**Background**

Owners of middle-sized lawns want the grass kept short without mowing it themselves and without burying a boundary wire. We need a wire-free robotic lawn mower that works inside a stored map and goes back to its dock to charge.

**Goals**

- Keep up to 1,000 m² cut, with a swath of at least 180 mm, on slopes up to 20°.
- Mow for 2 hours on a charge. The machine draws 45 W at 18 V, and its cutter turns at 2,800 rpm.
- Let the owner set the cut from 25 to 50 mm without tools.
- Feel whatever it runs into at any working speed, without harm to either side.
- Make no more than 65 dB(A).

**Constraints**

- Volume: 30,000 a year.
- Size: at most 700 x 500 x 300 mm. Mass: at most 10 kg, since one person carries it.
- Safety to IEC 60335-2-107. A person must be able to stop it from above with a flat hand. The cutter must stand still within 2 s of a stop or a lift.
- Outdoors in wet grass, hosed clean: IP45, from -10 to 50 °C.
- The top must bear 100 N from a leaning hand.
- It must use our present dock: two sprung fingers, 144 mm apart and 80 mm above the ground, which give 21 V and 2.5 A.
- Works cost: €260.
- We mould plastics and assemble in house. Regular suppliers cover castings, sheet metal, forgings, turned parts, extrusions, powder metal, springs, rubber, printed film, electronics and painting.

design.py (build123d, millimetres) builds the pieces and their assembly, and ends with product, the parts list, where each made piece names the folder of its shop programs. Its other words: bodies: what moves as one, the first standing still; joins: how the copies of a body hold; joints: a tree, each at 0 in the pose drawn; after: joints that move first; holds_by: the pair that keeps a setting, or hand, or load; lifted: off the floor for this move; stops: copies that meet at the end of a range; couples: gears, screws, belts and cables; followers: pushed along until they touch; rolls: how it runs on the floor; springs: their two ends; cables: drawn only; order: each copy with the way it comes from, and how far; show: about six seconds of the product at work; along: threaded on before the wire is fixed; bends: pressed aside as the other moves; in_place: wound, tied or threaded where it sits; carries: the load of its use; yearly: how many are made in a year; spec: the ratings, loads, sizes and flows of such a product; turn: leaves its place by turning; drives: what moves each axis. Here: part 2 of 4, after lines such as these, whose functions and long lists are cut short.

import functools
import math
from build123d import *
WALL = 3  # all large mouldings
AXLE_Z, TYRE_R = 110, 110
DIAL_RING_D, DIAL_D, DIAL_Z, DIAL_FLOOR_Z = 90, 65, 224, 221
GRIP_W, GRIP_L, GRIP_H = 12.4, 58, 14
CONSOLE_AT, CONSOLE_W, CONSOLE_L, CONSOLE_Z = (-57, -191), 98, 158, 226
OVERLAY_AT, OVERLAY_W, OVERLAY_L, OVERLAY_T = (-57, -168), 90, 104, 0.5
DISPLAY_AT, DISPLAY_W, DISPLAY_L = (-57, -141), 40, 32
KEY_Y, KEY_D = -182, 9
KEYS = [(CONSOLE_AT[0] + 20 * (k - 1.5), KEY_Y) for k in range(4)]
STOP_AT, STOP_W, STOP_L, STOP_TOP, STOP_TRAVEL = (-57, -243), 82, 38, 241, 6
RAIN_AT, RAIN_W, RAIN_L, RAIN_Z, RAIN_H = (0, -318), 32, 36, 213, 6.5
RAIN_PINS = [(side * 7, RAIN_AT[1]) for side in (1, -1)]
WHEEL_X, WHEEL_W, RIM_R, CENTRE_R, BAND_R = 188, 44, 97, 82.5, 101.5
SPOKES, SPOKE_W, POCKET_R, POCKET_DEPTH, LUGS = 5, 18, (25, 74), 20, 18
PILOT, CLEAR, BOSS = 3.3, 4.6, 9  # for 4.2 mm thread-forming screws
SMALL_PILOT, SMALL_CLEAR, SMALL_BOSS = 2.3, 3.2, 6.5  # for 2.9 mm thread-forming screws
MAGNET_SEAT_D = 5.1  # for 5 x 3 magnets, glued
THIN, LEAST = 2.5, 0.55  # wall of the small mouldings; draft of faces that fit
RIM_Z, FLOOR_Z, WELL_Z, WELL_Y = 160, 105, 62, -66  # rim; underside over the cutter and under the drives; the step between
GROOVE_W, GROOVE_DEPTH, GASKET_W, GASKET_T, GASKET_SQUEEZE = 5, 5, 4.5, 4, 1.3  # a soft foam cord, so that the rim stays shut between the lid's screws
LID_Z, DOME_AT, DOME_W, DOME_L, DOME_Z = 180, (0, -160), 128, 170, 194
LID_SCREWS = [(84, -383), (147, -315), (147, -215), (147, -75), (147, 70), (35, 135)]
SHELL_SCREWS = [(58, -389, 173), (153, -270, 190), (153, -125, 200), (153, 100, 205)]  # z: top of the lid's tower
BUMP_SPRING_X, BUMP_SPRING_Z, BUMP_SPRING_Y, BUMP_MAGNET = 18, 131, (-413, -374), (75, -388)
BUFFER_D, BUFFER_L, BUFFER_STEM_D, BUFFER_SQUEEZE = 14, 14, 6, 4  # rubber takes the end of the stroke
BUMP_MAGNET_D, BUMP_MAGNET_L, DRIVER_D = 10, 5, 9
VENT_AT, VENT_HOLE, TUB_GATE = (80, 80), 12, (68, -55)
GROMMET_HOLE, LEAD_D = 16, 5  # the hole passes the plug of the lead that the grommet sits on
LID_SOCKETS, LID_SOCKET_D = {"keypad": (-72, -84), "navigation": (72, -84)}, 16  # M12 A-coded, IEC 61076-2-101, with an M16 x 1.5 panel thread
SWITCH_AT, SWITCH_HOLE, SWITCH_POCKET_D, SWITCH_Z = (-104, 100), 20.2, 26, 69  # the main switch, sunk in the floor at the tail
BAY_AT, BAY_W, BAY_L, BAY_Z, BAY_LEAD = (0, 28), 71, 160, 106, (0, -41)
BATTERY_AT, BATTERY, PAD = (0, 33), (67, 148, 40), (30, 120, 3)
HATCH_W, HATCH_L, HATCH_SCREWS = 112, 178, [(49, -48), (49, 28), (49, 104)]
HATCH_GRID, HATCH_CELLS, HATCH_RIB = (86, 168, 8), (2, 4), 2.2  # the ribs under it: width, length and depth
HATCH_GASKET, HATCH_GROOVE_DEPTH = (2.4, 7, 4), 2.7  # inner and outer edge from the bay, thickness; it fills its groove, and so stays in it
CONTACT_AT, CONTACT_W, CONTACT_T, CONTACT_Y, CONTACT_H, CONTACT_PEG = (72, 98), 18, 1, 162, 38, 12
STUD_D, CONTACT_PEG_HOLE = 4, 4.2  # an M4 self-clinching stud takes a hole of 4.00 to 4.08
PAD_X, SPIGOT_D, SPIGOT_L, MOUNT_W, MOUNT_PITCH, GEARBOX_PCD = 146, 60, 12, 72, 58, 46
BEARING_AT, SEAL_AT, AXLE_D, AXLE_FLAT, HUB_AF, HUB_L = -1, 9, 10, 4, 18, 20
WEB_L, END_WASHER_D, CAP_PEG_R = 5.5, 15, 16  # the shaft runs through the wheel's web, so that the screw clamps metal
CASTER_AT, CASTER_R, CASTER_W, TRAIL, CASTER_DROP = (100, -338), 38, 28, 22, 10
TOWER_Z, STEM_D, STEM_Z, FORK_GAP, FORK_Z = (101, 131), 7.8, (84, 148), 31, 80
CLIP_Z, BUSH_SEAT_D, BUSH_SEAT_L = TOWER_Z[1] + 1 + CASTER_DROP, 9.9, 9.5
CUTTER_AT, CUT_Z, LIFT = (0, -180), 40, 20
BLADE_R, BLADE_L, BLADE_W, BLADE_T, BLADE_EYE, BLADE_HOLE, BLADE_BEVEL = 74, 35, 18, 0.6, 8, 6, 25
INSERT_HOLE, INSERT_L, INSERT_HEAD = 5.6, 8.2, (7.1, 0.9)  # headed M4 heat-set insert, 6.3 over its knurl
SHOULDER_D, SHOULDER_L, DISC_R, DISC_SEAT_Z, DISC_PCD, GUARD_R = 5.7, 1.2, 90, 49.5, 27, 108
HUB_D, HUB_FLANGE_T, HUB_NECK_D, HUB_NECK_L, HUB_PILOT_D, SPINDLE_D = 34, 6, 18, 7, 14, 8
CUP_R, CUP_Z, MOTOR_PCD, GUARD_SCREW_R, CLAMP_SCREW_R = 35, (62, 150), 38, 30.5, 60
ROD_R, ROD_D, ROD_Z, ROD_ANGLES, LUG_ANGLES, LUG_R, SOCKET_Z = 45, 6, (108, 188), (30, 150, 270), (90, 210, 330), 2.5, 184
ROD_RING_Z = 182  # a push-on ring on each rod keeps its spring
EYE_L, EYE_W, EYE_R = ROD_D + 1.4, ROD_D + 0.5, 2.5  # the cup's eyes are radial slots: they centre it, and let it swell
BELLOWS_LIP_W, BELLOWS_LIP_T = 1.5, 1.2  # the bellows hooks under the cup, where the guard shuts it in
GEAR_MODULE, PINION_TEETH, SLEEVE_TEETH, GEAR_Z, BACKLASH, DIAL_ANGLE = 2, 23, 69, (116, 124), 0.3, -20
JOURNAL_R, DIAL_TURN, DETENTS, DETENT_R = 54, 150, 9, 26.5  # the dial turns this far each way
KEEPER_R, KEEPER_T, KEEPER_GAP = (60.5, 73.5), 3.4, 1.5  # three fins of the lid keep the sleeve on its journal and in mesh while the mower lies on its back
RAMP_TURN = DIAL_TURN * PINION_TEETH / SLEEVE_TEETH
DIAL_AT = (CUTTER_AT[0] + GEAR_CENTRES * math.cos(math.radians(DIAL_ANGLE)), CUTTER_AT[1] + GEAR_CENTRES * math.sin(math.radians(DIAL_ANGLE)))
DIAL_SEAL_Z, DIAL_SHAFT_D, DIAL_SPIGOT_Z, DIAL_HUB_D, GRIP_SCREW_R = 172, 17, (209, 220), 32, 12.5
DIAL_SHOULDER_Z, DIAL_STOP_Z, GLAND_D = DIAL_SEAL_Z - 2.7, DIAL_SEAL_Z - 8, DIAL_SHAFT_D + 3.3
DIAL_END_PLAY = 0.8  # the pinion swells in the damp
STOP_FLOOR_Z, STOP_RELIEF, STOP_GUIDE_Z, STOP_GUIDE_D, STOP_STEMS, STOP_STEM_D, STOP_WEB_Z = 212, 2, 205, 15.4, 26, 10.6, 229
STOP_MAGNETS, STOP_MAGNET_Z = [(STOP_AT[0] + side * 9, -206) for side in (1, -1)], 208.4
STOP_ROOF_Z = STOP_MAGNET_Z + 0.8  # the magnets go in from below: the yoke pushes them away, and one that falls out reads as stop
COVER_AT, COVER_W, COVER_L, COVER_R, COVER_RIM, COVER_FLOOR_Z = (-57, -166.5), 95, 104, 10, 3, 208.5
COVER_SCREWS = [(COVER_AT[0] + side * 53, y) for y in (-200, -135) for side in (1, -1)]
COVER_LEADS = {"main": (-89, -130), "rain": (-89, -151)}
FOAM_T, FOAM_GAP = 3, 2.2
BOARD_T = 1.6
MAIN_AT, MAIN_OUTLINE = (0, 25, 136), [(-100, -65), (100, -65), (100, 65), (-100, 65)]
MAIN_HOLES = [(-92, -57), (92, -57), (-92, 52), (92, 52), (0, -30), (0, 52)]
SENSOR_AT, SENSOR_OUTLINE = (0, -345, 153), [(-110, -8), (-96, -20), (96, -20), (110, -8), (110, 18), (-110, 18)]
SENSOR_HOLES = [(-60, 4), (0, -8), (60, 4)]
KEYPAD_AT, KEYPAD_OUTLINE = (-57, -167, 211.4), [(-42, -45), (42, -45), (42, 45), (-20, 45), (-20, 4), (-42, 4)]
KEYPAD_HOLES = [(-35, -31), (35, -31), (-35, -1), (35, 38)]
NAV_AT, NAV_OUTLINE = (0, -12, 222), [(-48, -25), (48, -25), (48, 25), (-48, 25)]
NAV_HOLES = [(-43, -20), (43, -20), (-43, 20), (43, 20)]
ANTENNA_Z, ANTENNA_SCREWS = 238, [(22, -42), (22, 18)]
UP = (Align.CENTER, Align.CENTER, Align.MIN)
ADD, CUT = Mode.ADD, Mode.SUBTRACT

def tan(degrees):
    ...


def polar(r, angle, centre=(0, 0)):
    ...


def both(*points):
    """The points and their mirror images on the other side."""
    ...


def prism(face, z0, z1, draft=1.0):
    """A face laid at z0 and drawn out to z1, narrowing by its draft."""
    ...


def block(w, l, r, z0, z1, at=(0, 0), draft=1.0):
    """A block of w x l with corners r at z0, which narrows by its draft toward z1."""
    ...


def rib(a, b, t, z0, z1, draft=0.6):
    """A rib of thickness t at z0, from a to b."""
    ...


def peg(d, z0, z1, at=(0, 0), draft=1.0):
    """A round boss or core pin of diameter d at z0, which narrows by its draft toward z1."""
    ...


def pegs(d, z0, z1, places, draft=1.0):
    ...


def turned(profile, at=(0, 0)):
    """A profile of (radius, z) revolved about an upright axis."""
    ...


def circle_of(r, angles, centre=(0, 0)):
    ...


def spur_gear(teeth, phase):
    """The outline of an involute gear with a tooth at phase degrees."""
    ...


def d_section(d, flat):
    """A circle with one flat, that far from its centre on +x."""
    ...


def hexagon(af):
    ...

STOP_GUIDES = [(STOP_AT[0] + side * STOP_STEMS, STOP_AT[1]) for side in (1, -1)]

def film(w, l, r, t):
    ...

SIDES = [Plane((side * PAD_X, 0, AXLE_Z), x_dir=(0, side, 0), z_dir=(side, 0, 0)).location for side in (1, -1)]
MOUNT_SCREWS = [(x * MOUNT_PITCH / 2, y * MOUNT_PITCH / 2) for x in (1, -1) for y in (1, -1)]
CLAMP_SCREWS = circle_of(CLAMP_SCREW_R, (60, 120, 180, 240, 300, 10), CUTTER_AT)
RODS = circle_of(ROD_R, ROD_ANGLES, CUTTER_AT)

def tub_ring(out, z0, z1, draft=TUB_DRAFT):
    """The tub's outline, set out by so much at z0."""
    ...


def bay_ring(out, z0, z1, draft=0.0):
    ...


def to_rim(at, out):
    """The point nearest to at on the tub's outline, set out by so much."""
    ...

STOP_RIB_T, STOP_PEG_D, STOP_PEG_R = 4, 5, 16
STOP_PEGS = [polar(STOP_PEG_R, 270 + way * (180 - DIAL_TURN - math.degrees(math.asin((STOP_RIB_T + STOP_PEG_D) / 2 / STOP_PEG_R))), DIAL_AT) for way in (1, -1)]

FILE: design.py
def make_lid():
    under = LID_Z - WALL
    with BuildPart() as lid:
        bodies = []
        for inset in (0, WALL):
            with BuildPart(mode=Mode.PRIVATE) as body:
                add(tub_ring(-inset, RIM_Z, LID_Z - inset, 3))
                fillet(body.faces().sort_by(Axis.Z)[-1].edges(), 5 - inset)
                add(block(DOME_W - 2 * inset, DOME_L - 2 * inset, 60 - inset, under - 1, DOME_Z - inset, DOME_AT, 5))
                fillet(body.faces().sort_by(Axis.Z)[-1].edges(), 5 - inset)
            bodies.append(body.part)
        add([bodies[0], tub_ring(GROOVE_W + THIN, RIM_Z, RIM_Z + WALL)])
        keepers = [rib(*(polar(r, a, CUTTER_AT) for r in KEEPER_R), KEEPER_T, DOME_Z, GEAR_Z[1] + KEEPER_GAP, LEAST) for a in ROD_ANGLES]
        add(bodies[1] - keepers, mode=CUT)
        add([keeper.split(Plane.XY.offset(under), Keep.BOTTOM) for keeper in keepers])
        tongue = RIM_Z - GROOVE_DEPTH + GASKET_T - GASKET_SQUEEZE
        add(tub_ring(GROOVE_W - 1.2, RIM_Z + 1, tongue) - tub_ring(1.3, tongue, RIM_Z + 1))
        # lugs for its own screws, and towers that carry the shell
        towers = both(*SHELL_SCREWS)
        add(pegs(11, RIM_Z, RIM_Z + WALL, both(*LID_SCREWS)) + [rib(to_rim((x, y), 6), (x, y), 14, RIM_Z, RIM_Z + WALL) for x, y, z in towers] + [rib(to_rim((x, y), -2), (x, y), 2.6, RIM_Z + 1, min(z, LID_Z - 6)) for x, y, z in towers])
        add([peg(16, RIM_Z, z, (x, y)) for x, y, z in towers])
        add([peg(11, RIM_Z, z - WALL, (x, y)) for x, y, z in towers] + [peg(CLEAR, RIM_Z, z, (x, y), 0) for x, y, z in towers] + pegs(CLEAR, RIM_Z, RIM_Z + WALL, both(*LID_SCREWS), 0), mode=CUT)
        # sockets for the rods; gland and end stops for the dial's shaft; ribs
        mouth = DIAL_SHOULDER_Z + DIAL_END_PLAY
        add(pegs(11.5, DOME_Z - 1, SOCKET_Z, RODS) + [peg(25.5, under + 1, mouth, DIAL_AT), peg(22.5, under, LID_Z + 3, DIAL_AT), *pegs(STOP_PEG_D, under + 1, DIAL_STOP_Z, STOP_PEGS, 0),
                                                        rib(*STOP_PEGS, WALL, under + 1, DIAL_STOP_Z)])
        add([rib((-133, y), (133, y), 2, under + 1, under - 6) for y in (-330, -280, -30, 50)] + [rib((x, -30), (x, 121), 2, under + 1, under - 5) for x in (50, -50)])
        add([*pegs(ROD_D + 0.2, SOCKET_Z, ROD_Z[1] + 1, RODS, 0), peg(DIAL_SHAFT_D + 0.3, DIAL_SEAL_Z, LID_Z + 3, DIAL_AT, 0), peg(GLAND_D, mouth, DIAL_SEAL_Z + 2.8, DIAL_AT, 0),
             peg(VENT_HOLE, under, LID_Z, VENT_AT, 0), *pegs(LID_SOCKET_D + 0.2, under, LID_Z, LID_SOCKETS.values(), 0)], mode=CUT)
        add([*pegs(ROD_D + 2.6, SOCKET_Z, SOCKET_Z + 2, RODS, 35), peg(GLAND_D + 1.3, mouth, mouth + 2.5, DIAL_AT, 20)], mode=CUT)  # lead-ins for the rods and the O-ring
    return lid.part


def make_battery_hatch():
    with BuildPart() as hatch:
        add(block(HATCH_W, HATCH_L, 10, WELL_Z, WELL_Z - WALL, BAY_AT, 1))
        add(bay_ring(0.5, WELL_Z - 1, WELL_Z + 1.8, 3) - bay_ring(-1.5, WELL_Z + 1.8, WELL_Z, 3))  # register
        (w, l, deep), (across, along), under = HATCH_GRID, HATCH_CELLS, WELL_Z - WALL
        pitch = (w - HATCH_RIB) / across, (l - HATCH_RIB) / along
        cells = [(BAY_AT[0] + pitch[0] * (i - (across - 1) / 2), BAY_AT[1] + pitch[1] * (j - (along - 1) / 2)) for i in range(across) for j in range(along)]
        add(block(w, l, 4, under, under - deep, BAY_AT))
        add([block(pitch[0] - HATCH_RIB, pitch[1] - HATCH_RIB, 2, under, under - deep, at, -1) for at in cells], mode=CUT)
        add(pegs(CLEAR, WELL_Z - WALL, WELL_Z, both(*HATCH_SCREWS), 0), mode=CUT)
    return hatch.part


def make_hatch_gasket():
    with BuildPart() as gasket:
        with BuildSketch():
            for out, mode in ((HATCH_GASKET[1], ADD), (HATCH_GASKET[0], CUT)):
                RectangleRounded(BAY_W + 2 * out, BAY_L + 2 * out, 3 + out, mode=mode)
        extrude(amount=HATCH_GASKET[2])
    return gasket.part


def make_battery_pad():
    return film(*PAD[:2], 3, PAD[2])


def make_charge_contact():
    """An angle of strip; the origin is under its terminal stud."""
    reach = CONTACT_Y - CONTACT_AT[1]
    with BuildPart() as contact:
        with BuildSketch(Plane.YZ):
            with BuildLine():
                Polyline((-9, 0), (reach + CONTACT_T, 0), (reach + CONTACT_T, CONTACT_H), (reach, CONTACT_H), (reach, CONTACT_T), (-9, CONTACT_T), close=True)
            make_face()
        extrude(amount=CONTACT_W / 2, both=True)
        for y, z, r in ((reach + CONTACT_T, 0, 2 * CONTACT_T), (reach, CONTACT_T, CONTACT_T)):
            fillet(contact.edges().filter_by(Axis.X).sort_by_distance((0, y, z))[0], r)
        fillet(contact.edges().filter_by(Axis.Z).group_by(Axis.Y)[0] + contact.edges().filter_by(Axis.Y).group_by(Axis.Z)[-1], 3)
        for y, d in ((0, STUD_D), (CONTACT_PEG, CONTACT_PEG_HOLE)):
            with Locations((0, y, CONTACT_T)):
                Hole(d / 2, CONTACT_T)
    return contact.part


# ---------------------------------------------------------------- wheel drives; z runs outward along the axle
GEARBOX_SCREWS = circle_of(GEARBOX_PCD / 2, (0, 90, 180, 270))
HUB_AT = WHEEL_X - WHEEL_W / 2 - PAD_X
WHEELS = [side * Pos(0, 0, WHEEL_X - PAD_X) for side in SIDES]


def make_motor_mount():
    """Seats a 6000 bearing and a 10 x 22 x 7 lip seal"""
    r = SPIGOT_D / 2
    with BuildPart() as mount:
        add([block(MOUNT_W, MOUNT_W, 7, 0, WALL + 1, draft=2), peg(SPIGOT_D + 5, WALL, WALL + 1.5, draft=2)])
        add(turned([(r, -0.5), (r + 3.3, -0.5), (r + 3.3, 1.9), (r, 1.9)]), mode=CUT)  # groove for the O-ring
        add(turned([(r - THIN, 1), (r, 1), (r, 0), (r - 0.15, 0.6 - SPIGOT_L), (r - 0.7, -SPIGOT_L), (r - THIN + 0.2, -SPIGOT_L)]))
        add([turned([(0, -SPIGOT_L), (16.2, -SPIGOT_L), (16.5, 0), (16.3, SEAL_AT), (14.3, SEAL_AT + 1), (14.1, SEAL_AT + 7.5), (0, SEAL_AT + 7.5)]), *pegs(BOSS, 1, -SPIGOT_L, GEARBOX_SCREWS)])
        add([rib(polar(15, a), polar(r - 1, a), 2.2, 1, 1 - SPIGOT_L) for a in range(45, 360, 90)] + [rib(polar(13.5, a), polar(30, a), 2.4, WALL, SEAL_AT) for a in range(0, 360, 90)]
            + [rib(polar(26, a), polar(r - 1, a), 6.4, 1, -SPIGOT_L) for a in range(0, 360, 90)])
        add(turned([(0, -SPIGOT_L), (13.6, -SPIGOT_L), (13.45, BEARING_AT - 0.8), (12.96, BEARING_AT), (12.96, BEARING_AT + 8), (10, BEARING_AT + 8), (10, SEAL_AT), (11, SEAL_AT), (11, SEAL_AT + 7), (11.3, SEAL_AT + 7.5), (0, SEAL_AT + 7.5)]), mode=CUT)
        add(pegs(PILOT + 0.1, -SPIGOT_L, 1, GEARBOX_SCREWS, LEAST) + pegs(CLEAR, 0, 6, MOUNT_SCREWS, 0) + pegs(9, 6, WALL, MOUNT_SCREWS, 0), mode=CUT)
    return mount.part


def make_wheel_hub():
    """Passes the torque from the shaft's flat to the wheel's hexagon"""
    with BuildPart() as hub:
        add(prism(hexagon(HUB_AF), 0.4, HUB_L - 0.4, 0))
        add([prism(hexagon(HUB_AF - 0.5), z, end, 50) for z, end in ((0.4, 0), (HUB_L - 0.4, HUB_L))])  # chamfers that end in a flat
        add(prism(d_section(AXLE_D + 0.06, AXLE_FLAT + 0.03), 0, HUB_L, 0), mode=CUT)
    return hub.part


def wheel_pocket(out):
    """The pocket between two spokes, about +x, set out by so much."""
    half = 180 / SPOKES
    with BuildSketch() as pocket:
        with BuildLine():
            apex = (SPOKE_W / 2 - out) / math.sin(math.radians(half))
            Polyline(polar(100, -half, (apex, 0)), (apex, 0), polar(100, half, (apex, 0)), close=True)
        make_face()
        Circle(POCKET_R[1] + out, mode=Mode.INTERSECT)
        fillet(pocket.vertices().group_by(Axis.X)[-1], 7 + out)
        fillet(pocket.vertices().sort_by(Axis.X)[0], (POCKET_R[0] - SPOKE_W / 2 / math.sin(math.radians(half))) / (1 / math.sin(math.radians(half)) - 1) + out)
    return pocket.sketch.face()


TREAD_KEYS = circle_of(89, range(0, 360, 36))


def make_wheel_centre():
    top = WHEEL_W / 2
    face, side = top - 2.5, top - 3
    spokes = [Rot(0, 0, 90 + 360 * k / SPOKES) for k in range(SPOKES)]
    between = Rot(0, 0, 180 / SPOKES)
    with BuildPart() as wheel:
        add(turned([(0, face), (CENTRE_R - 6.5, face), (CENTRE_R - 4.5, top), (CENTRE_R - 1, top), (CENTRE_R, top - 1), (CENTRE_R, side), (RIM_R, side), (RIM_R + 0.7, -top), (RIM_R - 1.8, -top),
                    (RIM_R - THIN, side - THIN), (CENTRE_R - 2, side - THIN), (CENTRE_R - 2.6, top - 3.6), (CENTRE_R - 3.8, top - 3.6), (CENTRE_R - 5.5, face - THIN), (0, face - THIN)]))
        add([s * between * prism(wheel_pocket(THIN), face - 1, face - POCKET_DEPTH - THIN, 7) for s in spokes] + [peg(27.6, face - 1, -top, draft=0.6)])
        add([s * block(48, 8.6, 4.2, face - 1, face - 5, (48, 0), 5) for s in spokes] + [s * rib((12, 0), (RIM_R - 1.2, 0), 2.2, side - 0.3, -10) for s in spokes])
        add([s * between * prism(wheel_pocket(0), face + 0.01, face - POCKET_DEPTH, 7) for s in spokes] + [s * block(44, 4.6, 2.2, face + 0.5, face - 2.6, (48, 0), 15) for s in spokes], mode=CUT)
        seat = HUB_L - top
        add([peg(21.6, face, seat + WALL, draft=0.6) - peg(13.2, seat + WALL, seat + WEB_L), prism(hexagon(HUB_AF + 0.5), -top, seat, LEAST), peg(AXLE_D + 0.35, seat, seat + WEB_L, draft=LEAST),
             *pegs(4, side - THIN, side, TREAD_KEYS, 0), *pegs(2.8, face, face - 1.8, circle_of(CAP_PEG_R, range(90, 450, 360 // SPOKES)))], mode=CUT)
    return wheel.part


def make_tread():
    top = WHEEL_W / 2
    side = top - 3
    with BuildPart() as tread:
        add(turned([(CENTRE_R, side), (RIM_R, side), (RIM_R + 0.7, -top), (BAND_R - 0.6, -top), (BAND_R, 0), (BAND_R - 0.5, top - 3), (BAND_R - 3, top), (CENTRE_R + 1, top), (CENTRE_R, top - 1)]))
        lug = Face(Wire.make_polygon([(BAND_R - 2.5, -4.8), (TYRE_R, -3.3), (TYRE_R, 3.3), (BAND_R - 2.5, 4.8)]))
        outer = prism(lug, 0, top - 1.5, 1.5)
        outer = outer.chamfer(2.5, None, outer.edges().group_by(Axis.Z)[-1].sort_by(Axis.X)[-1:])
        add([Rot(0, 0, 270 + 360 * k / LUGS) * s for k in range(LUGS) for s in (outer, Rot(0, 0, 180 / LUGS) * outer.mirror(Plane.XY))])
        add(pegs(4, side - THIN, side + 1, TREAD_KEYS, 0))  # keyed through the rim
    return tread.part


CAP_HOOK_Z = HUB_L + WEB_L - WHEEL_W + 2.5


def make_hub_cap():
    """Two pegs set it on the wheel, and two legs hook under the washer."""
    r, hook = END_WASHER_D / 2, CAP_HOOK_Z
    with BuildPart() as cap:
        with BuildSketch() as outline:
            RegularPolygon(20, SPOKES, rotation=90)
            fillet(outline.vertices(), 4)
        extrude(amount=2.2, taper=1.5)
        chamfer(cap.faces().sort_by(Axis.Z)[-1].edges(), 0.9)
        with BuildSketch(Plane.XZ, mode=Mode.PRIVATE) as leg:
            Polygon((r + 0.1, 1), (r + 0.1, hook + 0.05), (r - 0.55, hook - 0.33), (r - 0.55, hook - 0.7), (r + 0.3, hook - 2.2), (r + 1.8, hook - 2.2), (r + 2, 1), align=None)
        one = extrude(leg.sketch, amount=4, both=True, mode=Mode.PRIVATE) & block(30, 6, 0, 1, hook - 3, draft=0.6)
        add([one, Rot(0, 0, 180) * one, *pegs(2.5, 1, -1.5, circle_of(CAP_PEG_R, (18, 162)))])
    return cap.part


# ---------------------------------------------------------------- casters: all of it; the origin is on the ground under the stem
CASTERS = [Pos(*at) for at in both(CASTER_AT)]
CASTER_AXLE = Pos(0, TRAIL, CASTER_R) * Rot(0, 90, 0)
CHEEK_X = FORK_GAP / 2 + 4.4 - (FORK_Z + WALL - CASTER_R) * tan(0.6)
PIN_D, PIN_L, PIN_HEAD, PIN_GROOVE = 5.9, 43, (10, 2), 2 * CHEEK_X + 0.4
WHEEL_BUSH, CASTER_HUB = (6, 8, 7, 12), FORK_GAP / 2 - 0.9  # bore, outside, length under the flange, flange; half of the hub's length


def make_caster_fork():
    top = FORK_Z + WALL
    with BuildPart() as fork:
        with BuildSketch(Plane.YZ) as side:
            with BuildLine():
                Polyline((-15, top), (-14, FORK_Z - 2), (TRAIL - 6, CASTER_R - 10), (TRAIL + 10, CASTER_R - 10), (TRAIL + 13, top), close=True)
            make_face()
            fillet(side.vertices().group_by(Axis.Y)[0], 8)
        extrude(amount=30, both=True)
        add(block(FORK_GAP + 8.8, 90, 0, top, 20, draft=0.6), mode=Mode.INTERSECT)
        add(block(FORK_GAP + 2 * (FORK_Z - 20) * tan(0.6), 100, 0, 20, FORK_Z, draft=0.6), mode=CUT)
        add(peg(15.4, top - 1, TOWER_Z[0] - 1))
        for a, reach in ((0, 18), (90, 32), (180, 18), (270, 14)):
            gusset = Plane.XZ * Face(Wire.make_polygon([(6, top - 1), (reach, top - 1), (reach, top), (7, top + 13), (6, top + 13)]))
            add(Rot(0, 0, a) * (Solid.extrude(Pos(0, -2) * gusset, (0, 4, 0)) & rib((0, 0), (40, 0), 2.6, top - 1, top + 14)))
        add([make_caster_stem(), CASTER_AXLE * peg(PIN_D + 0.1, -30, 30, draft=0)], mode=CUT)
    return fork.part


def make_caster_wheel():
    r, w, hub = CASTER_R, CASTER_W / 2, CASTER_HUB
    with BuildPart() as wheel:
        with BuildSketch(Plane.XZ):
            with BuildLine():
                ThreePointArc((r - 1.6, -w), (r, 0), (r - 1.6, w))
                bore, seat, floor = PIN_D / 2 + 0.5, WHEEL_BUSH[1] / 2 - 0.05, hub - WHEEL_BUSH[2] - 0.5
                upper = [(r - 1.6, w), (r - 3.8, w), (r - 4.1, 1.2), (6.7, 1.2), (6.4, hub), (seat + 0.3, hub), (seat + 0.03, hub - 0.5), (seat - 0.04, floor), (bore + floor * tan(1), floor)]
                Polyline(*upper, (bore, 0), *[(x, -z) for x, z in upper[::-1]])
            make_face()
        revolve(axis=Axis.Z)
        add([rib(polar(5.4, a), polar(r - 3, a), 2, 0, way * (w - 4)) for a in range(0, 360, 60) for way in (1, -1)])
    return wheel.part


def make_caster_stem():
    with BuildPart() as stem:
        with Locations((0, 0, STEM_Z[0])):
            Cylinder(STEM_D / 2, STEM_Z[1] - STEM_Z[0], align=UP)
        chamfer(stem.edges().filter_by(GeomType.CIRCLE), 0.4)
        add([turned([(3.5, CLIP_Z), (5, CLIP_Z), (5, CLIP_Z + 0.95), (3.5, CLIP_Z + 0.95)]), peg(MAGNET_SEAT_D, STEM_Z[1] - 3, STEM_Z[1], draft=0)], mode=CUT)  # for a DIN 6799 clip and the magnet
    return stem.part


def make_caster_pin():
    with BuildPart() as pin:
        Cylinder(PIN_HEAD[0] / 2, PIN_HEAD[1], align=UP)
        with Locations((0, 0, -PIN_L)):
            Cylinder(PIN_D / 2, PIN_L, align=UP)
        chamfer(pin.edges().filter_by(GeomType.CIRCLE).group_by(Axis.Z)[0] + pin.edges().filter_by(GeomType.CIRCLE).group_by(Axis.Z)[-1], 0.4)
        add(turned([(2.5, -PIN_GROOVE), (4, -PIN_GROOVE), (4, -PIN_GROOVE - 0.75), (2.5, -PIN_GROOVE - 0.75)]), mode=CUT)  # for a DIN 6799 clip
    return pin.part


# ---------------------------------------------------------------- cutter and its lift: all of it; the origin is on the ground under the spindle
CUTTER, DIAL = Pos(*CUTTER_AT), Pos(*DIAL_AT)
MOTOR_SCREWS = circle_of(MOTOR_PCD / 2, range(45, 360, 90))
GUARD_SCREWS = circle_of(GUARD_SCREW_R, range(0, 360, 90))
DISC_ANGLES = (30, 150, 270)
DISC_SCREWS = circle_of(DISC_PCD / 2, [a + 60 for a in DISC_ANGLES])
BLADES = [CUTTER * Rot(0, 0, a) * Pos(BLADE_R, 0, CUT_Z) for a in DISC_ANGLES]


def make_motor_cup():
    low, top = CUP_Z
    wide = CUP_R + (top - low) * tan(0.6)
    with BuildPart() as cup:
        add(peg(2 * wide, top, low, draft=0.6))
        add(pegs(11, top, top - 12, circle_of(ROD_R, ROD_ANGLES)) + [rib(polar(CUP_R - 1, a), polar(ROD_R - 2, a), 4, top, top - 12) for a in ROD_ANGLES])  # eyes on the rods
        for a in LUG_ANGLES:  # lugs that ride on the ramps
            add([Rot(0, 0, a) * s for s in (rib((wide - THIN + 0.2, 0), (JOURNAL_R + 6, 0), 2 * LUG_R, top, top + 6, 3), rib((CUP_R - 1, 0), (JOURNAL_R - 4, 0), 3.5, top, top - 16),
                                            Pos(0, 0, top) * Rot(0, 90, 0) * peg(2 * LUG_R, JOURNAL_R - 5, JOURNAL_R + 5.5, draft=0) & block(200, 20, 0, top, top - 5, draft=0))])
        add(peg(2 * (wide - THIN), top, low + WALL, draft=0.6), mode=CUT)
        add(pegs(SMALL_BOSS, low + 1, low + 11, GUARD_SCREWS))
        add([peg(22.1, low, low + WALL, draft=0), *pegs(4.4, low, low + WALL, MOTOR_SCREWS, 0), *pegs(SMALL_PILOT, low, low + 8.5, GUARD_SCREWS, 0),
             *(Rot(0, 0, a) * block(EYE_L, EYE_W, EYE_R, z, top - 6, (ROD_R, 0), LEAST) for z in (top, top - 12) for a in ROD_ANGLES)], mode=CUT)
        add(turned([(CUP_R - BELLOWS_LIP_W, low), (wide, low), (wide, low + BELLOWS_LIP_T), (CUP_R - BELLOWS_LIP_W, low + BELLOWS_LIP_T)]), mode=CUT)
        add(turned([(23, low + WALL), (25, low + WALL), (25, low + WALL - 1.15), (23, low + WALL - 1.15)]), mode=CUT)  # for a 46 x 1.5 O-ring, outside the motor's screws
    return cup.part


def make_height_sleeve():
    """A ring gear with three helical ramps."""
    bore, low, top = JOURNAL_R + 0.4, *GEAR_Z
    rise = LIFT / RAMP_TURN  # a degree
    middle = CUP_Z[1] - LUG_R * math.hypot(1, math.degrees(rise) / (bore + 0.6))
    with BuildPart() as sleeve:
        with BuildSketch(Plane.XY.offset(low)):
            add(spur_gear(SLEEVE_TEETH, DIAL_ANGLE))
        extrude(amount=top - low)
        add([peg(2 * bore, low, top, draft=-LEAST), turned([(bore + 3.2, low), (bore + 9.5, low), (bore + 9.3, top - WALL), (bore + 3.4, top - WALL)])], mode=CUT)
        sections = []
        for k in range(-6, 7):
            turn = k * (RAMP_TURN + 6) / 6
            high = middle + rise * turn - top + 1
            lean = high * tan(0.6)
            sections.append(Rot(0, 0, turn) * Pos(0, 0, top - 1) * Rot(0.7 * (k == 6), 0, 0) * Wire.make_polygon([(bore + 0.3, 0, 0), (bore + 4.1, 0, 0), (bore + 4.1 - lean, 0, high), (bore + 0.3 + lean, 0, high)]))
        ramp = Solid.make_loft(sections)
        add([Rot(0, 0, a) * ramp for a in LUG_ANGLES])
    return sleeve.part


def dial_spigot(out):
    """A round of 14 with two unequal flats, set out by so much: the dial goes on one way only."""
    return (Rot(0, 0, 90) * d_section(14 + 2 * out, 4.2 + out) & Rot(0, 0, 270) * d_section(14 + 2 * out, 5.2 + out)).face()


def make_dial_pinion():
    low, top = GEAR_Z
    r, (shoulder, tip) = DIAL_SHAFT_D / 2, DIAL_SPIGOT_Z
    with BuildPart() as pinion:
        with BuildSketch(Plane.XY.offset(low)):
            add(spur_gear(PINION_TEETH, DIAL_ANGLE + 180 + 180 / PINION_TEETH))
        extrude(amount=top - low)
        add(turned([(13, low), (18, low), (17.9, top - WALL), (13.1, top - WALL)]), mode=CUT)
        add(turned([(0, low - 6), (10.9, low - 6), (11, low), (12.2, top), (11.6, DIAL_SHOULDER_Z), (GLAND_D / 2 - 0.2, DIAL_SHOULDER_Z), (GLAND_D / 2 - 0.25, DIAL_SEAL_Z), (r, DIAL_SEAL_Z),
                    (r - 11 * tan(LEAST), DIAL_SEAL_Z + 11), (r - 0.8, shoulder), (0, shoulder)]))
        add([prism(dial_spigot(0), shoulder, tip, LEAST), rib((0, 9), (0, STOP_PEG_R + 3), STOP_RIB_T + 2 * (DIAL_STOP_Z - top) * tan(0.5), top - 1, DIAL_SHOULDER_Z - 0.5, 0.52)])
        add([turned([(0, low - 6), (9.2, low - 6), (8.6, DIAL_SHOULDER_Z - THIN), (6.2, DIAL_SHOULDER_Z - THIN), (5, shoulder - WALL), (0, shoulder - WALL)]), prism(dial_spigot(-2.3), shoulder - WALL - 1, tip - THIN, 1)], mode=CUT)
        chamfer(pinion.faces().sort_by(Axis.Z)[-1].edges(), 0.8)
    return pinion.part


DIAL_UNDER = DIAL_FLOOR_Z + 0.5
RETAINER_Z = DIAL_FLOOR_Z - THIN - 0.05  # the detent lifts the dial against its retainer
GRIP_PLACES = [(0, way * GRIP_SCREW_R) for way in (1, -1)]


def make_dial():
    top = DIAL_UNDER + WALL
    with BuildPart() as dial:
        add(peg(DIAL_D, DIAL_UNDER, top, draft=3))
        chamfer(dial.edges().sort_by(Axis.Z)[-1], 0.6)
        mouth = DIAL_SPIGOT_Z[0] + 1.5
        add([peg(19, DIAL_UNDER + 1, mouth), peg(DIAL_HUB_D, DIAL_UNDER + 1, RETAINER_Z) - peg(DIAL_HUB_D - 4, RETAINER_Z, DIAL_UNDER + 1), *pegs(6.6, DIAL_UNDER + 1, RETAINER_Z, GRIP_PLACES)])
        add([prism(dial_spigot(0.15), mouth, DIAL_UNDER, LEAST), *pegs(SMALL_CLEAR, RETAINER_Z, top, GRIP_PLACES, 0)], mode=CUT)
        steps = circle_of(DETENT_R, [270 + DIAL_TURN * (2 * k / (DETENTS - 1) - 1) for k in range(DETENTS)])
        add([turned([(0, DIAL_UNDER), (2.25, DIAL_UNDER), (0.5, DIAL_UNDER + 1.2), (0, DIAL_UNDER + 1.2)], at) for at in steps], mode=CUT)  # a dimple for each 5 mm of cut
        add(block(3, 5, 0, top + 1, top - 1, (0, 0.7 - DIAL_D / 2)), mode=CUT)  # a notch before one end of the grip points to the height
    return dial.part


def make_dial_grip():
    with BuildPart() as grip:
        add(block(GRIP_W, GRIP_L, 2, 0, GRIP_H))
        fillet(grip.faces().sort_by(Axis.Z)[-1].edges(), 1)
        add(block(GRIP_W - 3.8, GRIP_L - 3.8, 1, 0, GRIP_H - 2), mode=CUT)
        add(pegs(6.8, GRIP_H - 1, 0, GRIP_PLACES) + [rib((-5, y), (5, y), 1.4, GRIP_H - 1, 2) for _, y in GRIP_PLACES])
        add(pegs(SMALL_PILOT + 0.1, 0, GRIP_H - 3, GRIP_PLACES, LEAST), mode=CUT)
    return grip.part


RETAINER_D = DIAL_HUB_D + 6


def make_dial_retainer():
    """Runs under the panel; the grip's two screws hold it to the dial."""
    with BuildPart() as retainer:
        with BuildSketch():
            Circle(RETAINER_D / 2)
            Circle(9.7, mode=CUT)
            with Locations(GRIP_PLACES):
                Circle(SMALL_CLEAR / 2, mode=CUT)
        extrude(amount=THIN)
    return retainer.part


BELLOWS_T, BELLOWS_R, BELLOWS_FLANGE_R = 1.5, (39, 49), 56
SEAL_BEAD_R, SEAL_BEAD_W, SEAL_BEAD_H, SEAL_BEAD_SQUEEZE = 54.5, 2, 1, 0.6  # on the flange; it alone meets the tub
BELLOWS_FLANGE_Z = FLOOR_Z + SEAL_BEAD_SQUEEZE - SEAL_BEAD_H


def make_bellows():
    """EPDM of 50 Shore A, with a lip under the cup and a bead on the flange"""
    low, top, (inner, outer) = CUP_Z[0], BELLOWS_FLANGE_Z, BELLOWS_R
    folds = [(outer if k % 2 else inner, low + 9 + k * (FLOOR_Z - low - 13) / 6) for k in range(7)]
    bead = [(SEAL_BEAD_R + share * SEAL_BEAD_W / 2, top + high) for share, high in ((1, 0), (0.4, SEAL_BEAD_H), (-0.4, SEAL_BEAD_H), (-1, 0))]
    lip = [(CUP_R, low + BELLOWS_LIP_T), (CUP_R - BELLOWS_LIP_W, low + BELLOWS_LIP_T), (CUP_R - BELLOWS_LIP_W, low)]
    with BuildPart() as bellows:
        with BuildSketch(Plane.XZ):
            with BuildLine():
                Polyline(*lip, (CUP_R + BELLOWS_T, low), (CUP_R + BELLOWS_T, low + 7), *folds, (inner + 1, top - BELLOWS_T), (BELLOWS_FLANGE_R, top - BELLOWS_T), (BELLOWS_FLANGE_R, top),
                         *bead, (inner - 1, top), *[(r - 2.4, z) for r, z in folds[:0:-1]], (inner - 2.4, low + 9), (CUP_R, low + 7.6), close=True)
            make_face()
        revolve(axis=Axis.Z)
    return bellows.part


CLAMP_T, CLAMP_SEAT_Z, CLAMP_RIB_H = 3.5, BELLOWS_FLANGE_Z - BELLOWS_T, 5  # the rib backs the bead between the screws


def make_clamp_ring():
    with BuildPart() as ring:
        r, seat, under = BELLOWS_R[1] + 1.5, CLAMP_SEAT_Z, FLOOR_Z - CLAMP_T
        backing = [(SEAL_BEAD_R + out, z) for out, z in ((1.8, under), (1.6, under - CLAMP_RIB_H), (-1.2, under - CLAMP_RIB_H), (-1.4, under))]
        add(turned([(r, seat), (BELLOWS_FLANGE_R + 0.8, seat), (BELLOWS_FLANGE_R + 0.9, FLOOR_Z), (CLAMP_SCREW_R + 5, FLOOR_Z), (CLAMP_SCREW_R + 4.8, under), *backing, (r + 0.2, under)]))
        add([Pos(-CUTTER_AT[0], -CUTTER_AT[1]) * s for s in pegs(SMALL_CLEAR, under, FLOOR_Z, CLAMP_SCREWS, 0)], mode=CUT)
    return ring.part


def make_blade_guard():
    """Its collar has a lead-in, and squeezes the soaped end of the bellows onto the cup"""
    top, r, rim = CUP_Z[0], GUARD_R, CUT_Z - 4
    with BuildPart() as guard:
        add(turned([(25, top), (CUP_R + 1.2, top), (CUP_R + 1.3, top + 4.2), (CUP_R + 2, top + 6), (CUP_R + 3.4, top + 6), (CUP_R + 3.6, top), (r - 22, top), (r - 0.6, rim + 13), (r, rim), (r - THIN, rim),
                    (r - THIN - 0.5, rim + 11.6), (r - 22.7, top - THIN), (26.9, top - THIN), (26.7, top - 9), (25.2, top - 9)]))
        add([rib(polar(CUP_R + 2.5, a), polar(r - 24, a), 2, top - 1, top + 4) for a in range(15, 360, 30)])
        add([Rot(0, 0, a) * block(10, 8, 0, rim - 1, rim + 8, (r, 0), 8) for a in range(5, 360, 10)] + pegs(SMALL_CLEAR, top - THIN, top, GUARD_SCREWS, 0), mode=CUT)  # the comb
    return guard.part


def make_blade_disc():
    low, seat = CUT_Z + SHOULDER_L, DISC_SEAT_Z
    pivots = circle_of(BLADE_R, DISC_ANGLES)
    with BuildPart() as disc:
        add(turned([(HUB_PILOT_D / 2 + 0.05, seat), (21, seat), (21.2, seat + 7), (23, seat + 7), (23.2, seat), (34, seat), (52, low + THIN), (DISC_R - THIN, low + THIN), (DISC_R - 2.3, low + 6), (DISC_R - 0.2, low + 6),
                    (DISC_R, low), (51.6, low), (33.6, seat - THIN), (HUB_PILOT_D / 2 + 0.05, seat - THIN)]))
        add(pegs(12, low + 1, low + INSERT_L + 3.3, pivots) + [rib(polar(47, a), polar(DISC_R - 1, a), 2, low + 1.6, low + 5.5) for a in range(30, 360, 60)])
        add(pegs(INSERT_HOLE, low, low + INSERT_L + 1, pivots, 0) + pegs(INSERT_HEAD[0] + 0.2, low, low + INSERT_HEAD[1], pivots, 0) + pegs(4.4, seat - THIN, seat, DISC_SCREWS, 0), mode=CUT)
    return disc.part


HUB_SCREW_Z = HUB_FLANGE_T + HUB_NECK_L / 2


def make_disc_hub():
    """Its origin is in the face that the disc seats on."""
    with BuildPart() as hub:
        Cylinder(HUB_D / 2, HUB_FLANGE_T, align=UP)
        Cylinder(HUB_NECK_D / 2, HUB_FLANGE_T + HUB_NECK_L, align=UP)
        with Locations((0, 0, -THIN)):
            Cylinder(HUB_PILOT_D / 2, THIN, align=UP)
        circles = hub.edges().filter_by(GeomType.CIRCLE)
        chamfer(circles.group_by(Axis.Z)[0] + circles.group_by(Axis.Z)[-1] + circles.group_by(SortBy.RADIUS)[-1], 0.4)
        Cylinder(SPINDLE_D / 2, 40, mode=CUT)
        with Locations([(*at, 0) for at in DISC_SCREWS]):
            Cylinder(2, 2 * HUB_FLANGE_T, mode=CUT)  # M4
        with Locations(Location((HUB_NECK_D / 2, 0, HUB_SCREW_Z), (0, 90, 0))):
            Cylinder(2, HUB_NECK_D, mode=CUT)  # M4, for the set screw
    return hub.part


def make_blade():
    """Its origin is under the pivot; both long edges are ground."""
    land = BLADE_W / 2 - BLADE_T / tan(BLADE_BEVEL)
    with BuildPart() as blade:
        with BuildSketch():
            with Locations((BLADE_L / 2 - BLADE_EYE, 0)):
                RectangleRounded(BLADE_L, BLADE_W, 1)
            Circle(BLADE_HOLE / 2, mode=CUT)
        extrude(amount=BLADE_T)
        with BuildSketch(Plane.YZ):
            Polygon((-BLADE_W / 2, 0), (BLADE_W / 2, 0), (land, BLADE_T), (-land, BLADE_T), align=None)
        extrude(amount=BLADE_L, both=True, mode=Mode.INTERSECT)
    return blade.part

BLADE_HEAD, BLADE_THREAD_L, BLADE_SOCKET, BLADE_RELIEF = (9, 2.8), 5.5, (3, 2), (2.9, 1.2)


def make_blade_screw():
    """An M4 shoulder screw; its origin is under the head."""
    with BuildPart() as screw:
        Cylinder(BLADE_HEAD[0] / 2, BLADE_HEAD[1], align=UP)
        chamfer(screw.edges().sort_by(Axis.Z)[-1], 0.6)
        with Locations((0, 0, -SHOULDER_L)):
            Cylinder(SHOULDER_D / 2, SHOULDER_L, align=UP)
        with Locations((0, 0, -SHOULDER_L - BLADE_THREAD_L)):
            Cylinder(2, BLADE_THREAD_L - BLADE_RELIEF[1], align=UP)
            Cylinder(BLADE_RELIEF[0] / 2, BLADE_THREAD_L, align=UP)
        with BuildSketch(Plane.XY.offset(BLADE_HEAD[1])):
            RegularPolygon(BLADE_SOCKET[0] / 2, 6, major_radius=False)
        extrude(amount=-BLADE_SOCKET[1], mode=CUT)
    return screw.part


# ---------------------------------------------------------------- console
STOP_LOW, STOP_BOSS_D = STOP_FLOOR_Z + STOP_RELIEF + STOP_TRAVEL, 6


def make_stop_bar():
    under = STOP_TOP - THIN
    with BuildPart() as bar:
        add(block(STOP_W, STOP_L, 8, STOP_LOW, STOP_TOP, STOP_AT, 1.5))
        chamfer(bar.faces().sort_by(Axis.Z)[-1].edges(), 2.5)
        fillet(bar.faces().sort_by(Axis.Z)[-1].edges(), 2)
        room = block(STOP_W - 2 * THIN, STOP_L - 2 * THIN, 5.5, STOP_LOW, under, STOP_AT, 1.5)
        add(room.chamfer(1.2, None, room.edges().group_by(Axis.Z)[-1]), mode=CUT)
        add(pegs(STOP_BOSS_D, STOP_WEB_Z, under + 1, STOP_GUIDES, -LEAST))
        add(pegs(SMALL_PILOT + 0.1, STOP_WEB_Z, under, STOP_GUIDES, LEAST), mode=CUT)
    return bar.part


def make_stop_yoke():
    """Two hollow stems that run in the panel's guides and carry the bar, and an arm with the magnets"""
    top, low, tip = STOP_GUIDE_Z, STOP_GUIDE_Z - THIN, STOP_TOP - THIN - 0.5
    with BuildPart() as yoke:
        with BuildSketch(Plane.XY.offset(low)) as plan:
            reach = STOP_MAGNETS[0][1] + 6 - STOP_AT[1]
            with Locations(STOP_AT):
                Rectangle(2 * STOP_STEMS + 16, 16)
                Rectangle(math.dist(*STOP_MAGNETS) + 12, reach, align=(Align.CENTER, Align.MIN))
            fillet(plan.vertices(), 4)
        extrude(amount=THIN)
        add(pegs(STOP_STEM_D, top, tip, STOP_GUIDES, LEAST) + pegs(8.6, top, STOP_ROOF_Z, STOP_MAGNETS))
        chamfer([e for e in yoke.edges().group_by(Axis.Z)[-1]], 0.4)
        add(pegs(6.8, low, STOP_WEB_Z - THIN, STOP_GUIDES, LEAST) + pegs(STOP_BOSS_D + 0.6, STOP_WEB_Z, tip, STOP_GUIDES, -LEAST) + pegs(SMALL_CLEAR + 0.3, low, tip, STOP_GUIDES, 0)
            + pegs(4.85, STOP_MAGNET_Z - 3, STOP_MAGNET_Z, STOP_MAGNETS, 0) + pegs(5.3, low, STOP_MAGNET_Z - 3, STOP_MAGNETS, 3), mode=CUT)
    return yoke.part


COVER_TOP, COVER_LOW = CONSOLE_Z - WALL - FOAM_GAP, COVER_FLOOR_Z - WALL


def cover_ring(inset, z0, z1):
    return block(COVER_W - 2 * inset, COVER_L - 2 * inset, COVER_R - inset, z0, z1, COVER_AT)


def make_keypad_cover():
    """Shuts the keypad board and the display in under the console; its floor rises over the stop magnets"""
    magnets, apart = (STOP_AT[0], STOP_MAGNETS[0][1]), math.dist(*STOP_MAGNETS)
    with BuildPart() as cover:
        add(cover_ring((COVER_LOW - COVER_TOP) * tan(1), COVER_LOW, COVER_TOP))
        add([block(17, 10, 4.5, COVER_LOW, COVER_FLOOR_Z, (x + math.copysign(3.5, COVER_AT[0] - x), y)) for x, y in COVER_SCREWS])
        add(cover_ring(COVER_RIM, COVER_TOP, COVER_FLOOR_Z), mode=CUT)
        add(block(apart + 16, 16, 7.5, COVER_FLOOR_Z - 1, KEYPAD_AT[2] - 0.5, magnets, 3))
        add([block(apart + 11.4, 11.4, 5.2, COVER_LOW, STOP_ROOF_Z + 0.4, magnets, 3), *pegs(GROMMET_HOLE, COVER_LOW, COVER_FLOOR_Z, COVER_LEADS.values(), 0),
             *pegs(SMALL_CLEAR, COVER_LOW, COVER_FLOOR_Z, COVER_SCREWS, 0)], mode=CUT)
    return cover.part


def make_keypad_gasket():
    with BuildPart() as gasket:
        with BuildSketch():
            for inset, mode in ((0, ADD), (COVER_RIM, CUT)):
                RectangleRounded(COVER_W - 2 * inset, COVER_L - 2 * inset, COVER_R - inset, mode=mode)
        extrude(amount=FOAM_T)
    return gasket.part


def make_overlay():
    with BuildPart() as overlay:
        with BuildSketch():
            with Locations(OVERLAY_AT):
                RectangleRounded(OVERLAY_W, OVERLAY_L, 6)
            with Locations(DISPLAY_AT):
                RectangleRounded(DISPLAY_W, DISPLAY_L, 2, mode=CUT)
            with Locations(KEYS):
                Circle(KEY_D / 2 + 0.3, mode=CUT)
        extrude(amount=OVERLAY_T)
    return overlay.part


def make_display_window():
    return film(DISPLAY_W + 6, DISPLAY_L + 6, 2, 1)


def make_key_mat():
    """Stands on the keypad board and presses a bead against the panel, round the key holes; a plunger under each key reaches its switch"""
    low, top, at = KEYPAD_AT[2] + BOARD_T, CONSOLE_Z - WALL, (CONSOLE_AT[0], KEY_Y)
    with BuildPart() as mat:
        add([block(80, 19, 4, low, top, at), *pegs(KEY_D, top - 1, CONSOLE_Z + 1.2, KEYS, 2)])
        fillet(mat.edges().group_by(Axis.Z)[-1], 1)
        add(block(76.6, 15.6, 2.5, low, top - 1.2, at), mode=CUT)
        add(pegs(4.6, top, low + 5.3, KEYS) + [block(79, 18, 3.5, top - 0.5, top + 0.4, at) - block(76.8, 15.8, 2.4, top + 0.4, top - 0.5, at)])
    return mat.part


def make_rain_pad():
    with BuildPart() as pad:
        add(block(RAIN_W, RAIN_L, 5, 0, RAIN_H, draft=3))
        fillet(pad.faces().sort_by(Axis.Z)[-1].edges(), 1)
        add(block(RAIN_W - 4, RAIN_L - 4, 3, 0, RAIN_H - THIN, draft=3), mode=CUT)
        pins = [(x, 0) for x, _ in RAIN_PINS]
        add(pegs(7.5, RAIN_H - 1, 0, pins))
        add(pegs(3.2, 0, RAIN_H, pins, 0) + pegs(6.2, RAIN_H, RAIN_H - 1, pins, 0), mode=CUT)
    return pad.part


# ---------------------------------------------------------------- boards and springs
def board(outline, holes):
    with BuildPart() as plate:
        with BuildSketch() as plan:
            Polygon(*outline, align=None)
            fillet(plan.vertices(), 2)
            with Locations(holes):
                Circle(SMALL_CLEAR / 2, mode=CUT)
        extrude(amount=BOARD_T, dir=(0, 0, 1))
    return plate.part


def make_main_board():
    return board(MAIN_OUTLINE, MAIN_HOLES)


def make_sensor_board():
    return board(SENSOR_OUTLINE, SENSOR_HOLES)


def make_keypad_board():
    return board(KEYPAD_OUTLINE, KEYPAD_HOLES)


def make_navigation_board():
    return board(NAV_OUTLINE, NAV_HOLES)


# wire, outer diameter, active coils, free length, fitted length
BUMPER_SPRING = (0.9, 10, 12, 51, BUMP_SPRING_Y[1] - BUMP_SPRING_Y[0])
LIFT_SPRING = (0.6, 9.4, 11, 62, ROD_RING_Z - CUP_Z[1])
STOP_SPRING = (1.1, 18.6, 5, 35, STOP_TOP - THIN - STOP_FLOOR_Z)


def coil(wire, outer, coils, free, fitted):
    with BuildPart() as spring:
        with BuildSketch():
            Circle(outer / 2)
            Circle(outer / 2 - wire, mode=CUT)
        extrude(amount=fitted)
    return spring.part


def make_bumper_spring():
    return coil(*BUMPER_SPRING)


def make_lift_spring():
    return coil(*LIFT_SPRING)


def make_stop_spring():
    return coil(*STOP_SPRING)


# ---------------------------------------------------------------- bought parts
def pan_screw(d, length, head, high, point):
    with BuildPart() as screw:
        add(turned([(0, -length), (d / 2 - point * 0.5, -length), (d / 2, point - length), (d / 2, 0), (head / 2, 0), (head / 2, 0.55 * high), (0.33 * head, high), (0, high)]))
        add([Rot(0, 0, a) * block(0.55 * head, 0.2 * d, 0, high, 0.4 * high, draft=0) for a in (0, 90)], mode=CUT)
    return screw.part


def button_screw(d, length, head, high, key):
    with BuildPart() as screw:
        add(turned([(0, -length), (0.38 * d, -length), (d / 2, 0.12 * d - length), (d / 2, 0), (head / 2, 0), (head / 2, 0.2 * high), (0.4 * head, 0.65 * high), (0.22 * head, high), (0, high)]))
        add(prism(hexagon(key), 0.3 * high, high, 0), mode=CUT)
    return screw.part


def ring(bore, outer, high):
    with BuildPart() as part:
        with BuildSketch():
            Circle(outer / 2)
            Circle(bore / 2, mode=CUT)
        extrude(amount=high)
    return part.part


def nut(d, af, high):
    with BuildPart() as part:
        with BuildSketch():
            RegularPolygon(af / 2, 6, major_radius=False)
            Circle(d / 2, mode=CUT)
        extrude(amount=high)
    return part.part


def e_clip(groove, outer, thick):
    with BuildPart() as clip:
        with BuildSketch():
            Circle(outer / 2)
            Circle(groove / 2, mode=CUT)
            with Locations((outer / 2, 0)):
                Rectangle(outer, 0.85 * groove, mode=CUT)
        extrude(amount=thick)
    return clip.part


def o_ring(bore, cord):
    with BuildPart() as seal:
        Torus((bore + cord) / 2, cord / 2)
    return seal.part


def ring_terminal(hole, outer):
    with BuildPart() as terminal:
        with BuildSketch():
            Circle(outer / 2)
            with Locations((3.5, 0)):
                Rectangle(7, 2.8)
            Circle(hole / 2, mode=CUT)
        extrude(amount=0.75)
        with BuildSketch(Plane.YZ.offset(6.2)):
            with Locations((0, 1.65)):
                Circle(1.65)
                Circle(0.9, mode=CUT)
        extrude(amount=6)
    return terminal.part


def make_housing_screw():
    return pan_screw(4.2, 13, 8, 3.5, 3.4)


def make_small_screw():
    return pan_screw(2.9, 9.5, 5.5, 2.4, 2.3)


def make_grip_screw():
    return pan_screw(2.9, 16, 5.5, 2.4, 2.3)


def make_end_screw():
    return button_screw(5, 12, 9.5, 2.75, 3)


def make_cutter_screw():
    return button_screw(4, 8, 7.6, 2.2, 2.5)


def make_terminal_stud():
    """Clinched in, with its head flush in the contact."""
    with BuildPart() as stud:
        add(turned([(0, 0), (STUD_D / 2, 0), (STUD_D / 2, 14.5), (STUD_D / 2 - 0.45, 15), (0, 15)]))
    return stud.part


def make_rain_electrode():
    return button_screw(3, 16, 5.7, 1.65, 2)


def make_set_screw():
    with BuildPart() as screw:
        add(turned([(0, -5), (1.5, -5), (2, -4.5), (2, 0), (0, 0)]))
        add(prism(hexagon(2), -2.3, 0, 0), mode=CUT)
    return screw.part


STUD_NUT_H = 2


def make_stud_nut():
    return nut(4, 7, STUD_NUT_H)


def make_terminal_nut():
    return nut(4, 7, 5)


def make_electrode_nut():
    return nut(3, 5.5, 4)


def make_end_washer():
    return ring(5.3, END_WASHER_D, 1)


def make_post_washer():
    return ring(4.3, 20, 1.2)


def make_blade_insert():
    r, (head, high) = INSERT_HOLE / 2, INSERT_HEAD
    with BuildPart() as insert:
        add(turned([(2, -INSERT_L), (r, -INSERT_L), (r, -high), (head / 2, -high), (head / 2, 0), (2, 0)]))
    return insert.part


def make_rod_ring():
    r = ROD_D / 2
    with BuildPart() as washer:
        add(turned([(4, 0), (7.5, 0), (7.5, 0.3), (4.1, 0.3), (r + 0.2, 1.3), (r, 1.3), (r, 0.9)]))
    return washer.part


def make_buffer():
    r, stem = BUFFER_D / 2, BUFFER_STEM_D / 2
    with BuildPart() as buffer:
        add(turned([(0, -10), (stem - 0.8, -10), (stem, -8), (stem, 0), (r, 0), (r, BUFFER_L - 1.5), (r - 1.5, BUFFER_L), (0, BUFFER_L)]))
    return buffer.part


def make_stem_clip():
    return e_clip(7, 14, 0.9)


def make_pin_clip():
    return e_clip(5, 11, 0.7)


def make_mount_o_ring():
    return o_ring(SPIGOT_D, 2.5)


def make_dial_o_ring():
    return o_ring(DIAL_SHAFT_D, 2)


def make_motor_o_ring():
    return o_ring(46, 1.5)


def make_terminal_o_ring():
    return o_ring(4, 1.5)


def make_charge_terminal():
    return ring_terminal(4.3, 8)


def make_rain_terminal():
    return ring_terminal(3.2, 5.5)


def disc_magnet(d, length):
    with BuildPart() as magnet:
        Cylinder(d / 2, length, align=UP)
        chamfer(magnet.edges().filter_by(GeomType.CIRCLE), 0.2)
    return magnet.part


def make_magnet():
    return disc_magnet(5, 3)


def make_bump_magnet():
    return disc_magnet(BUMP_MAGNET_D, BUMP_MAGNET_L)


def make_guide_rod():
    with BuildPart() as rod:
        Cylinder(ROD_D / 2, ROD_Z[1] - ROD_Z[0], align=UP)
        chamfer(rod.edges().filter_by(GeomType.CIRCLE), 0.6)
    return rod.part


def make_caster_bush():
    with BuildPart() as bush:
        add(turned([(4, -9), (4.55, -9), (5, -8.2), (5, 0), (7.5, 0), (7.5, 1), (4.3, 1), (4, 0.7)]))
    return bush.part


def make_wheel_bush():
    bore, outer, length, flange = WHEEL_BUSH
    with BuildPart() as bush:
        add(turned([(bore / 2, -length), (outer / 2 - 0.3, -length), (outer / 2, 0.5 - length), (outer / 2, 0), (flange / 2, 0), (flange / 2, 1), (bore / 2 + 0.3, 1), (bore / 2, 0.7)]))
    return bush.part


def make_bearing_inner_ring():
    return ring(AXLE_D, 15.1, 8)


def make_bearing_outer_ring():
    return ring(15.2, 26, 8)


def make_shaft_seal():
    """10 x 22 x 7; the air side lies on z = 0."""
    with BuildPart() as seal:
        add(turned([(10.6, 0), (11, 0.7), (11, 6.3), (10.6, 7), (9.6, 7), (9.3, 6.6), (9.3, 2), (7.1, 2), (6.8, 2.9), (7.1, 3.9), (7.5, 5.6), (7.1, 6.6), (6.6, 6.6), (5, 5), (6.4, 2), (6.4, 1.3), (5, 0.7), (5, 0.3), (6.5, 0)]))
    return seal.part


GEARMOTOR_D, GEARMOTOR_END, AXLE_END = 36, -98, HUB_AT + HUB_L + WEB_L


def make_gearmotor():
    r, face = GEARMOTOR_D / 2, -SPIGOT_L
    with BuildPart() as motor:
        add(turned([(5.05, face + 2), (13.5, face + 2), (13.5, face), (28, face), (28, face - 3), (r, face - 3), (r, -57), (r - 0.6, -57), (r - 0.6, -59), (r, -59),
                    (r, GEARMOTOR_END + 1), (r - 1, GEARMOTOR_END), (0, GEARMOTOR_END), (0, -36), (5.05, -36)]))
        add(pegs(4.5, face - 3, face, GEARBOX_SCREWS, 0), mode=CUT)
    return motor.part


def make_gearmotor_shaft():
    with BuildPart() as shaft:
        add(turned([(0, -35), (AXLE_D / 2, -35), (AXLE_D / 2, AXLE_END - 1.5), (AXLE_D / 2 - 0.7, AXLE_END), (2.5, AXLE_END), (2.5, AXLE_END - 13), (0, AXLE_END - 13)]))
        add(block(4, 12, 0, HUB_AT, AXLE_END, (AXLE_FLAT + 2, 0), 0), mode=CUT)
    return shaft.part


MOTOR_Z, MOTOR_D, MOTOR_L = CUP_Z[0] + WALL, 52, 58
SPINDLE_END, SPINDLE_SHOULDER = DISC_SEAT_Z - THIN + 0.5, DISC_SEAT_Z + HUB_FLANGE_T + HUB_NECK_L


def make_blade_motor():
    r, top = MOTOR_D / 2, MOTOR_Z + MOTOR_L
    with BuildPart() as motor:
        add(turned([(5.05, MOTOR_Z - 2), (11, MOTOR_Z - 2), (11, MOTOR_Z), (r, MOTOR_Z), (r, top - 2), (r - 2, top), (0, top), (0, top - 4), (5.05, top - 4)]))
        add(pegs(4, MOTOR_Z, MOTOR_Z + 7, MOTOR_SCREWS, 0), mode=CUT)
    return motor.part


def make_blade_motor_shaft():
    top = MOTOR_Z + MOTOR_L - 5
    with BuildPart() as shaft:
        add(turned([(2.5, SPINDLE_END), (3.6, SPINDLE_END), (3.99, SPINDLE_END + 0.5), (3.99, SPINDLE_SHOULDER), (5, SPINDLE_SHOULDER), (5, top), (0, top), (0, SPINDLE_END + 13), (2.5, SPINDLE_END + 13)]))
        add(block(2, 10, 0, SPINDLE_END, SPINDLE_SHOULDER - 0.5, (4.5, 0), 0), mode=CUT)
    return shaft.part


def make_battery():
    w, l, h = BATTERY
    with BuildPart() as pack:
        Box(w, l, h, align=UP)
        fillet(pack.edges().filter_by(Axis.Y), 8)
        with Locations((0, -l / 2 - 4, h - 24)):
            Box(16, 9, 12, align=UP)  # its socket
    return pack.part


def make_antenna():
    with BuildPart() as antenna:
        add(turned([(0, 0), (42, 0), (42, BOARD_T), (27, BOARD_T), (27, 7), (21, 7), (21, 11), (0, 11)]))
        add(pegs(SMALL_CLEAR, 0, BOARD_T, [(x, y - NAV_AT[1]) for x, y in both(*ANTENNA_SCREWS)], 0), mode=CUT)
    return antenna.part


def make_display():
    with BuildPart() as display:
        add([block(DISPLAY_W + 6, DISPLAY_L + 6, 1, -2, 0, draft=0), block(DISPLAY_W + 8, DISPLAY_L + 8, 2, -3.2, -2, draft=0)])
    return display.part


def make_grommet():
    with BuildPart() as grommet:
        r, bore = GROMMET_HOLE / 2, LEAD_D / 2
        add(turned([(bore, 1.5), (r + 1, 1.5), (r + 1.6, 0.9), (r + 1.6, 0), (r, 0), (r, -WALL), (r + 0.7, -WALL), (r - 1, -WALL - 3), (bore, -WALL - 3)]))
    return grommet.part


SOCKET_FACE, SOCKET_TAIL, PLUG_IN, PLUG_AXIS, PLUG_ARM = 10, 9, 8, 22, 28


def make_lid_socket():
    """Its origin is on the flange, which seals under the lid."""
    r = LID_SOCKET_D / 2
    with BuildPart() as socket:
        add(turned([(0, -SOCKET_TAIL), (r, -SOCKET_TAIL), (r, -3), (10, -3), (10, 0), (r, 0), (r, SOCKET_FACE - 0.4), (r - 0.4, SOCKET_FACE), (6, SOCKET_FACE), (6, SOCKET_FACE - PLUG_IN), (0, SOCKET_FACE - PLUG_IN)]))
    return socket.part


def make_socket_nut():
    return nut(LID_SOCKET_D, 19, 3)


def make_lid_plug():
    """Its origin is the end of the threaded ring; the lead leaves along +y."""
    with BuildPart() as plug:
        add(turned([(0, 0), (5.5, 0), (6, 0.5), (6, PLUG_IN + 0.5), (7.2, PLUG_IN + 0.5), (7.2, 16), (6.4, 16), (6.4, PLUG_AXIS + 4.5), (4.9, PLUG_AXIS + 6), (0, PLUG_AXIS + 6)]))
        add(Pos(0, 0, PLUG_AXIS) * Rot(-90, 0, 0) * peg(10, 0, PLUG_ARM, draft=2))
    return plug.part


SWITCH_TABS, SWITCH_DEPTH = (3.5, -3.5), 25


def make_main_switch():
    """Its origin is under the bezel; a boot covers the rocker."""
    r = SWITCH_HOLE / 2 - 0.1
    with BuildPart() as switch:
        add(turned([(0, -17), (r, -17), (r, 0), (11.5, 0), (11.5, 2), (9, 5), (0, 6)]))
        wings = turned([(r - 1, -THIN), (r + 0.6, -THIN), (r - 0.2, -9), (r - 1, -9)]) & block(30, 5, 0, -10, 0, draft=0)
        add([wings, *(block(4.8, 0.8, 0, -SWITCH_DEPTH, -16, (0, y), 0) for y in SWITCH_TABS)])
    return switch.part
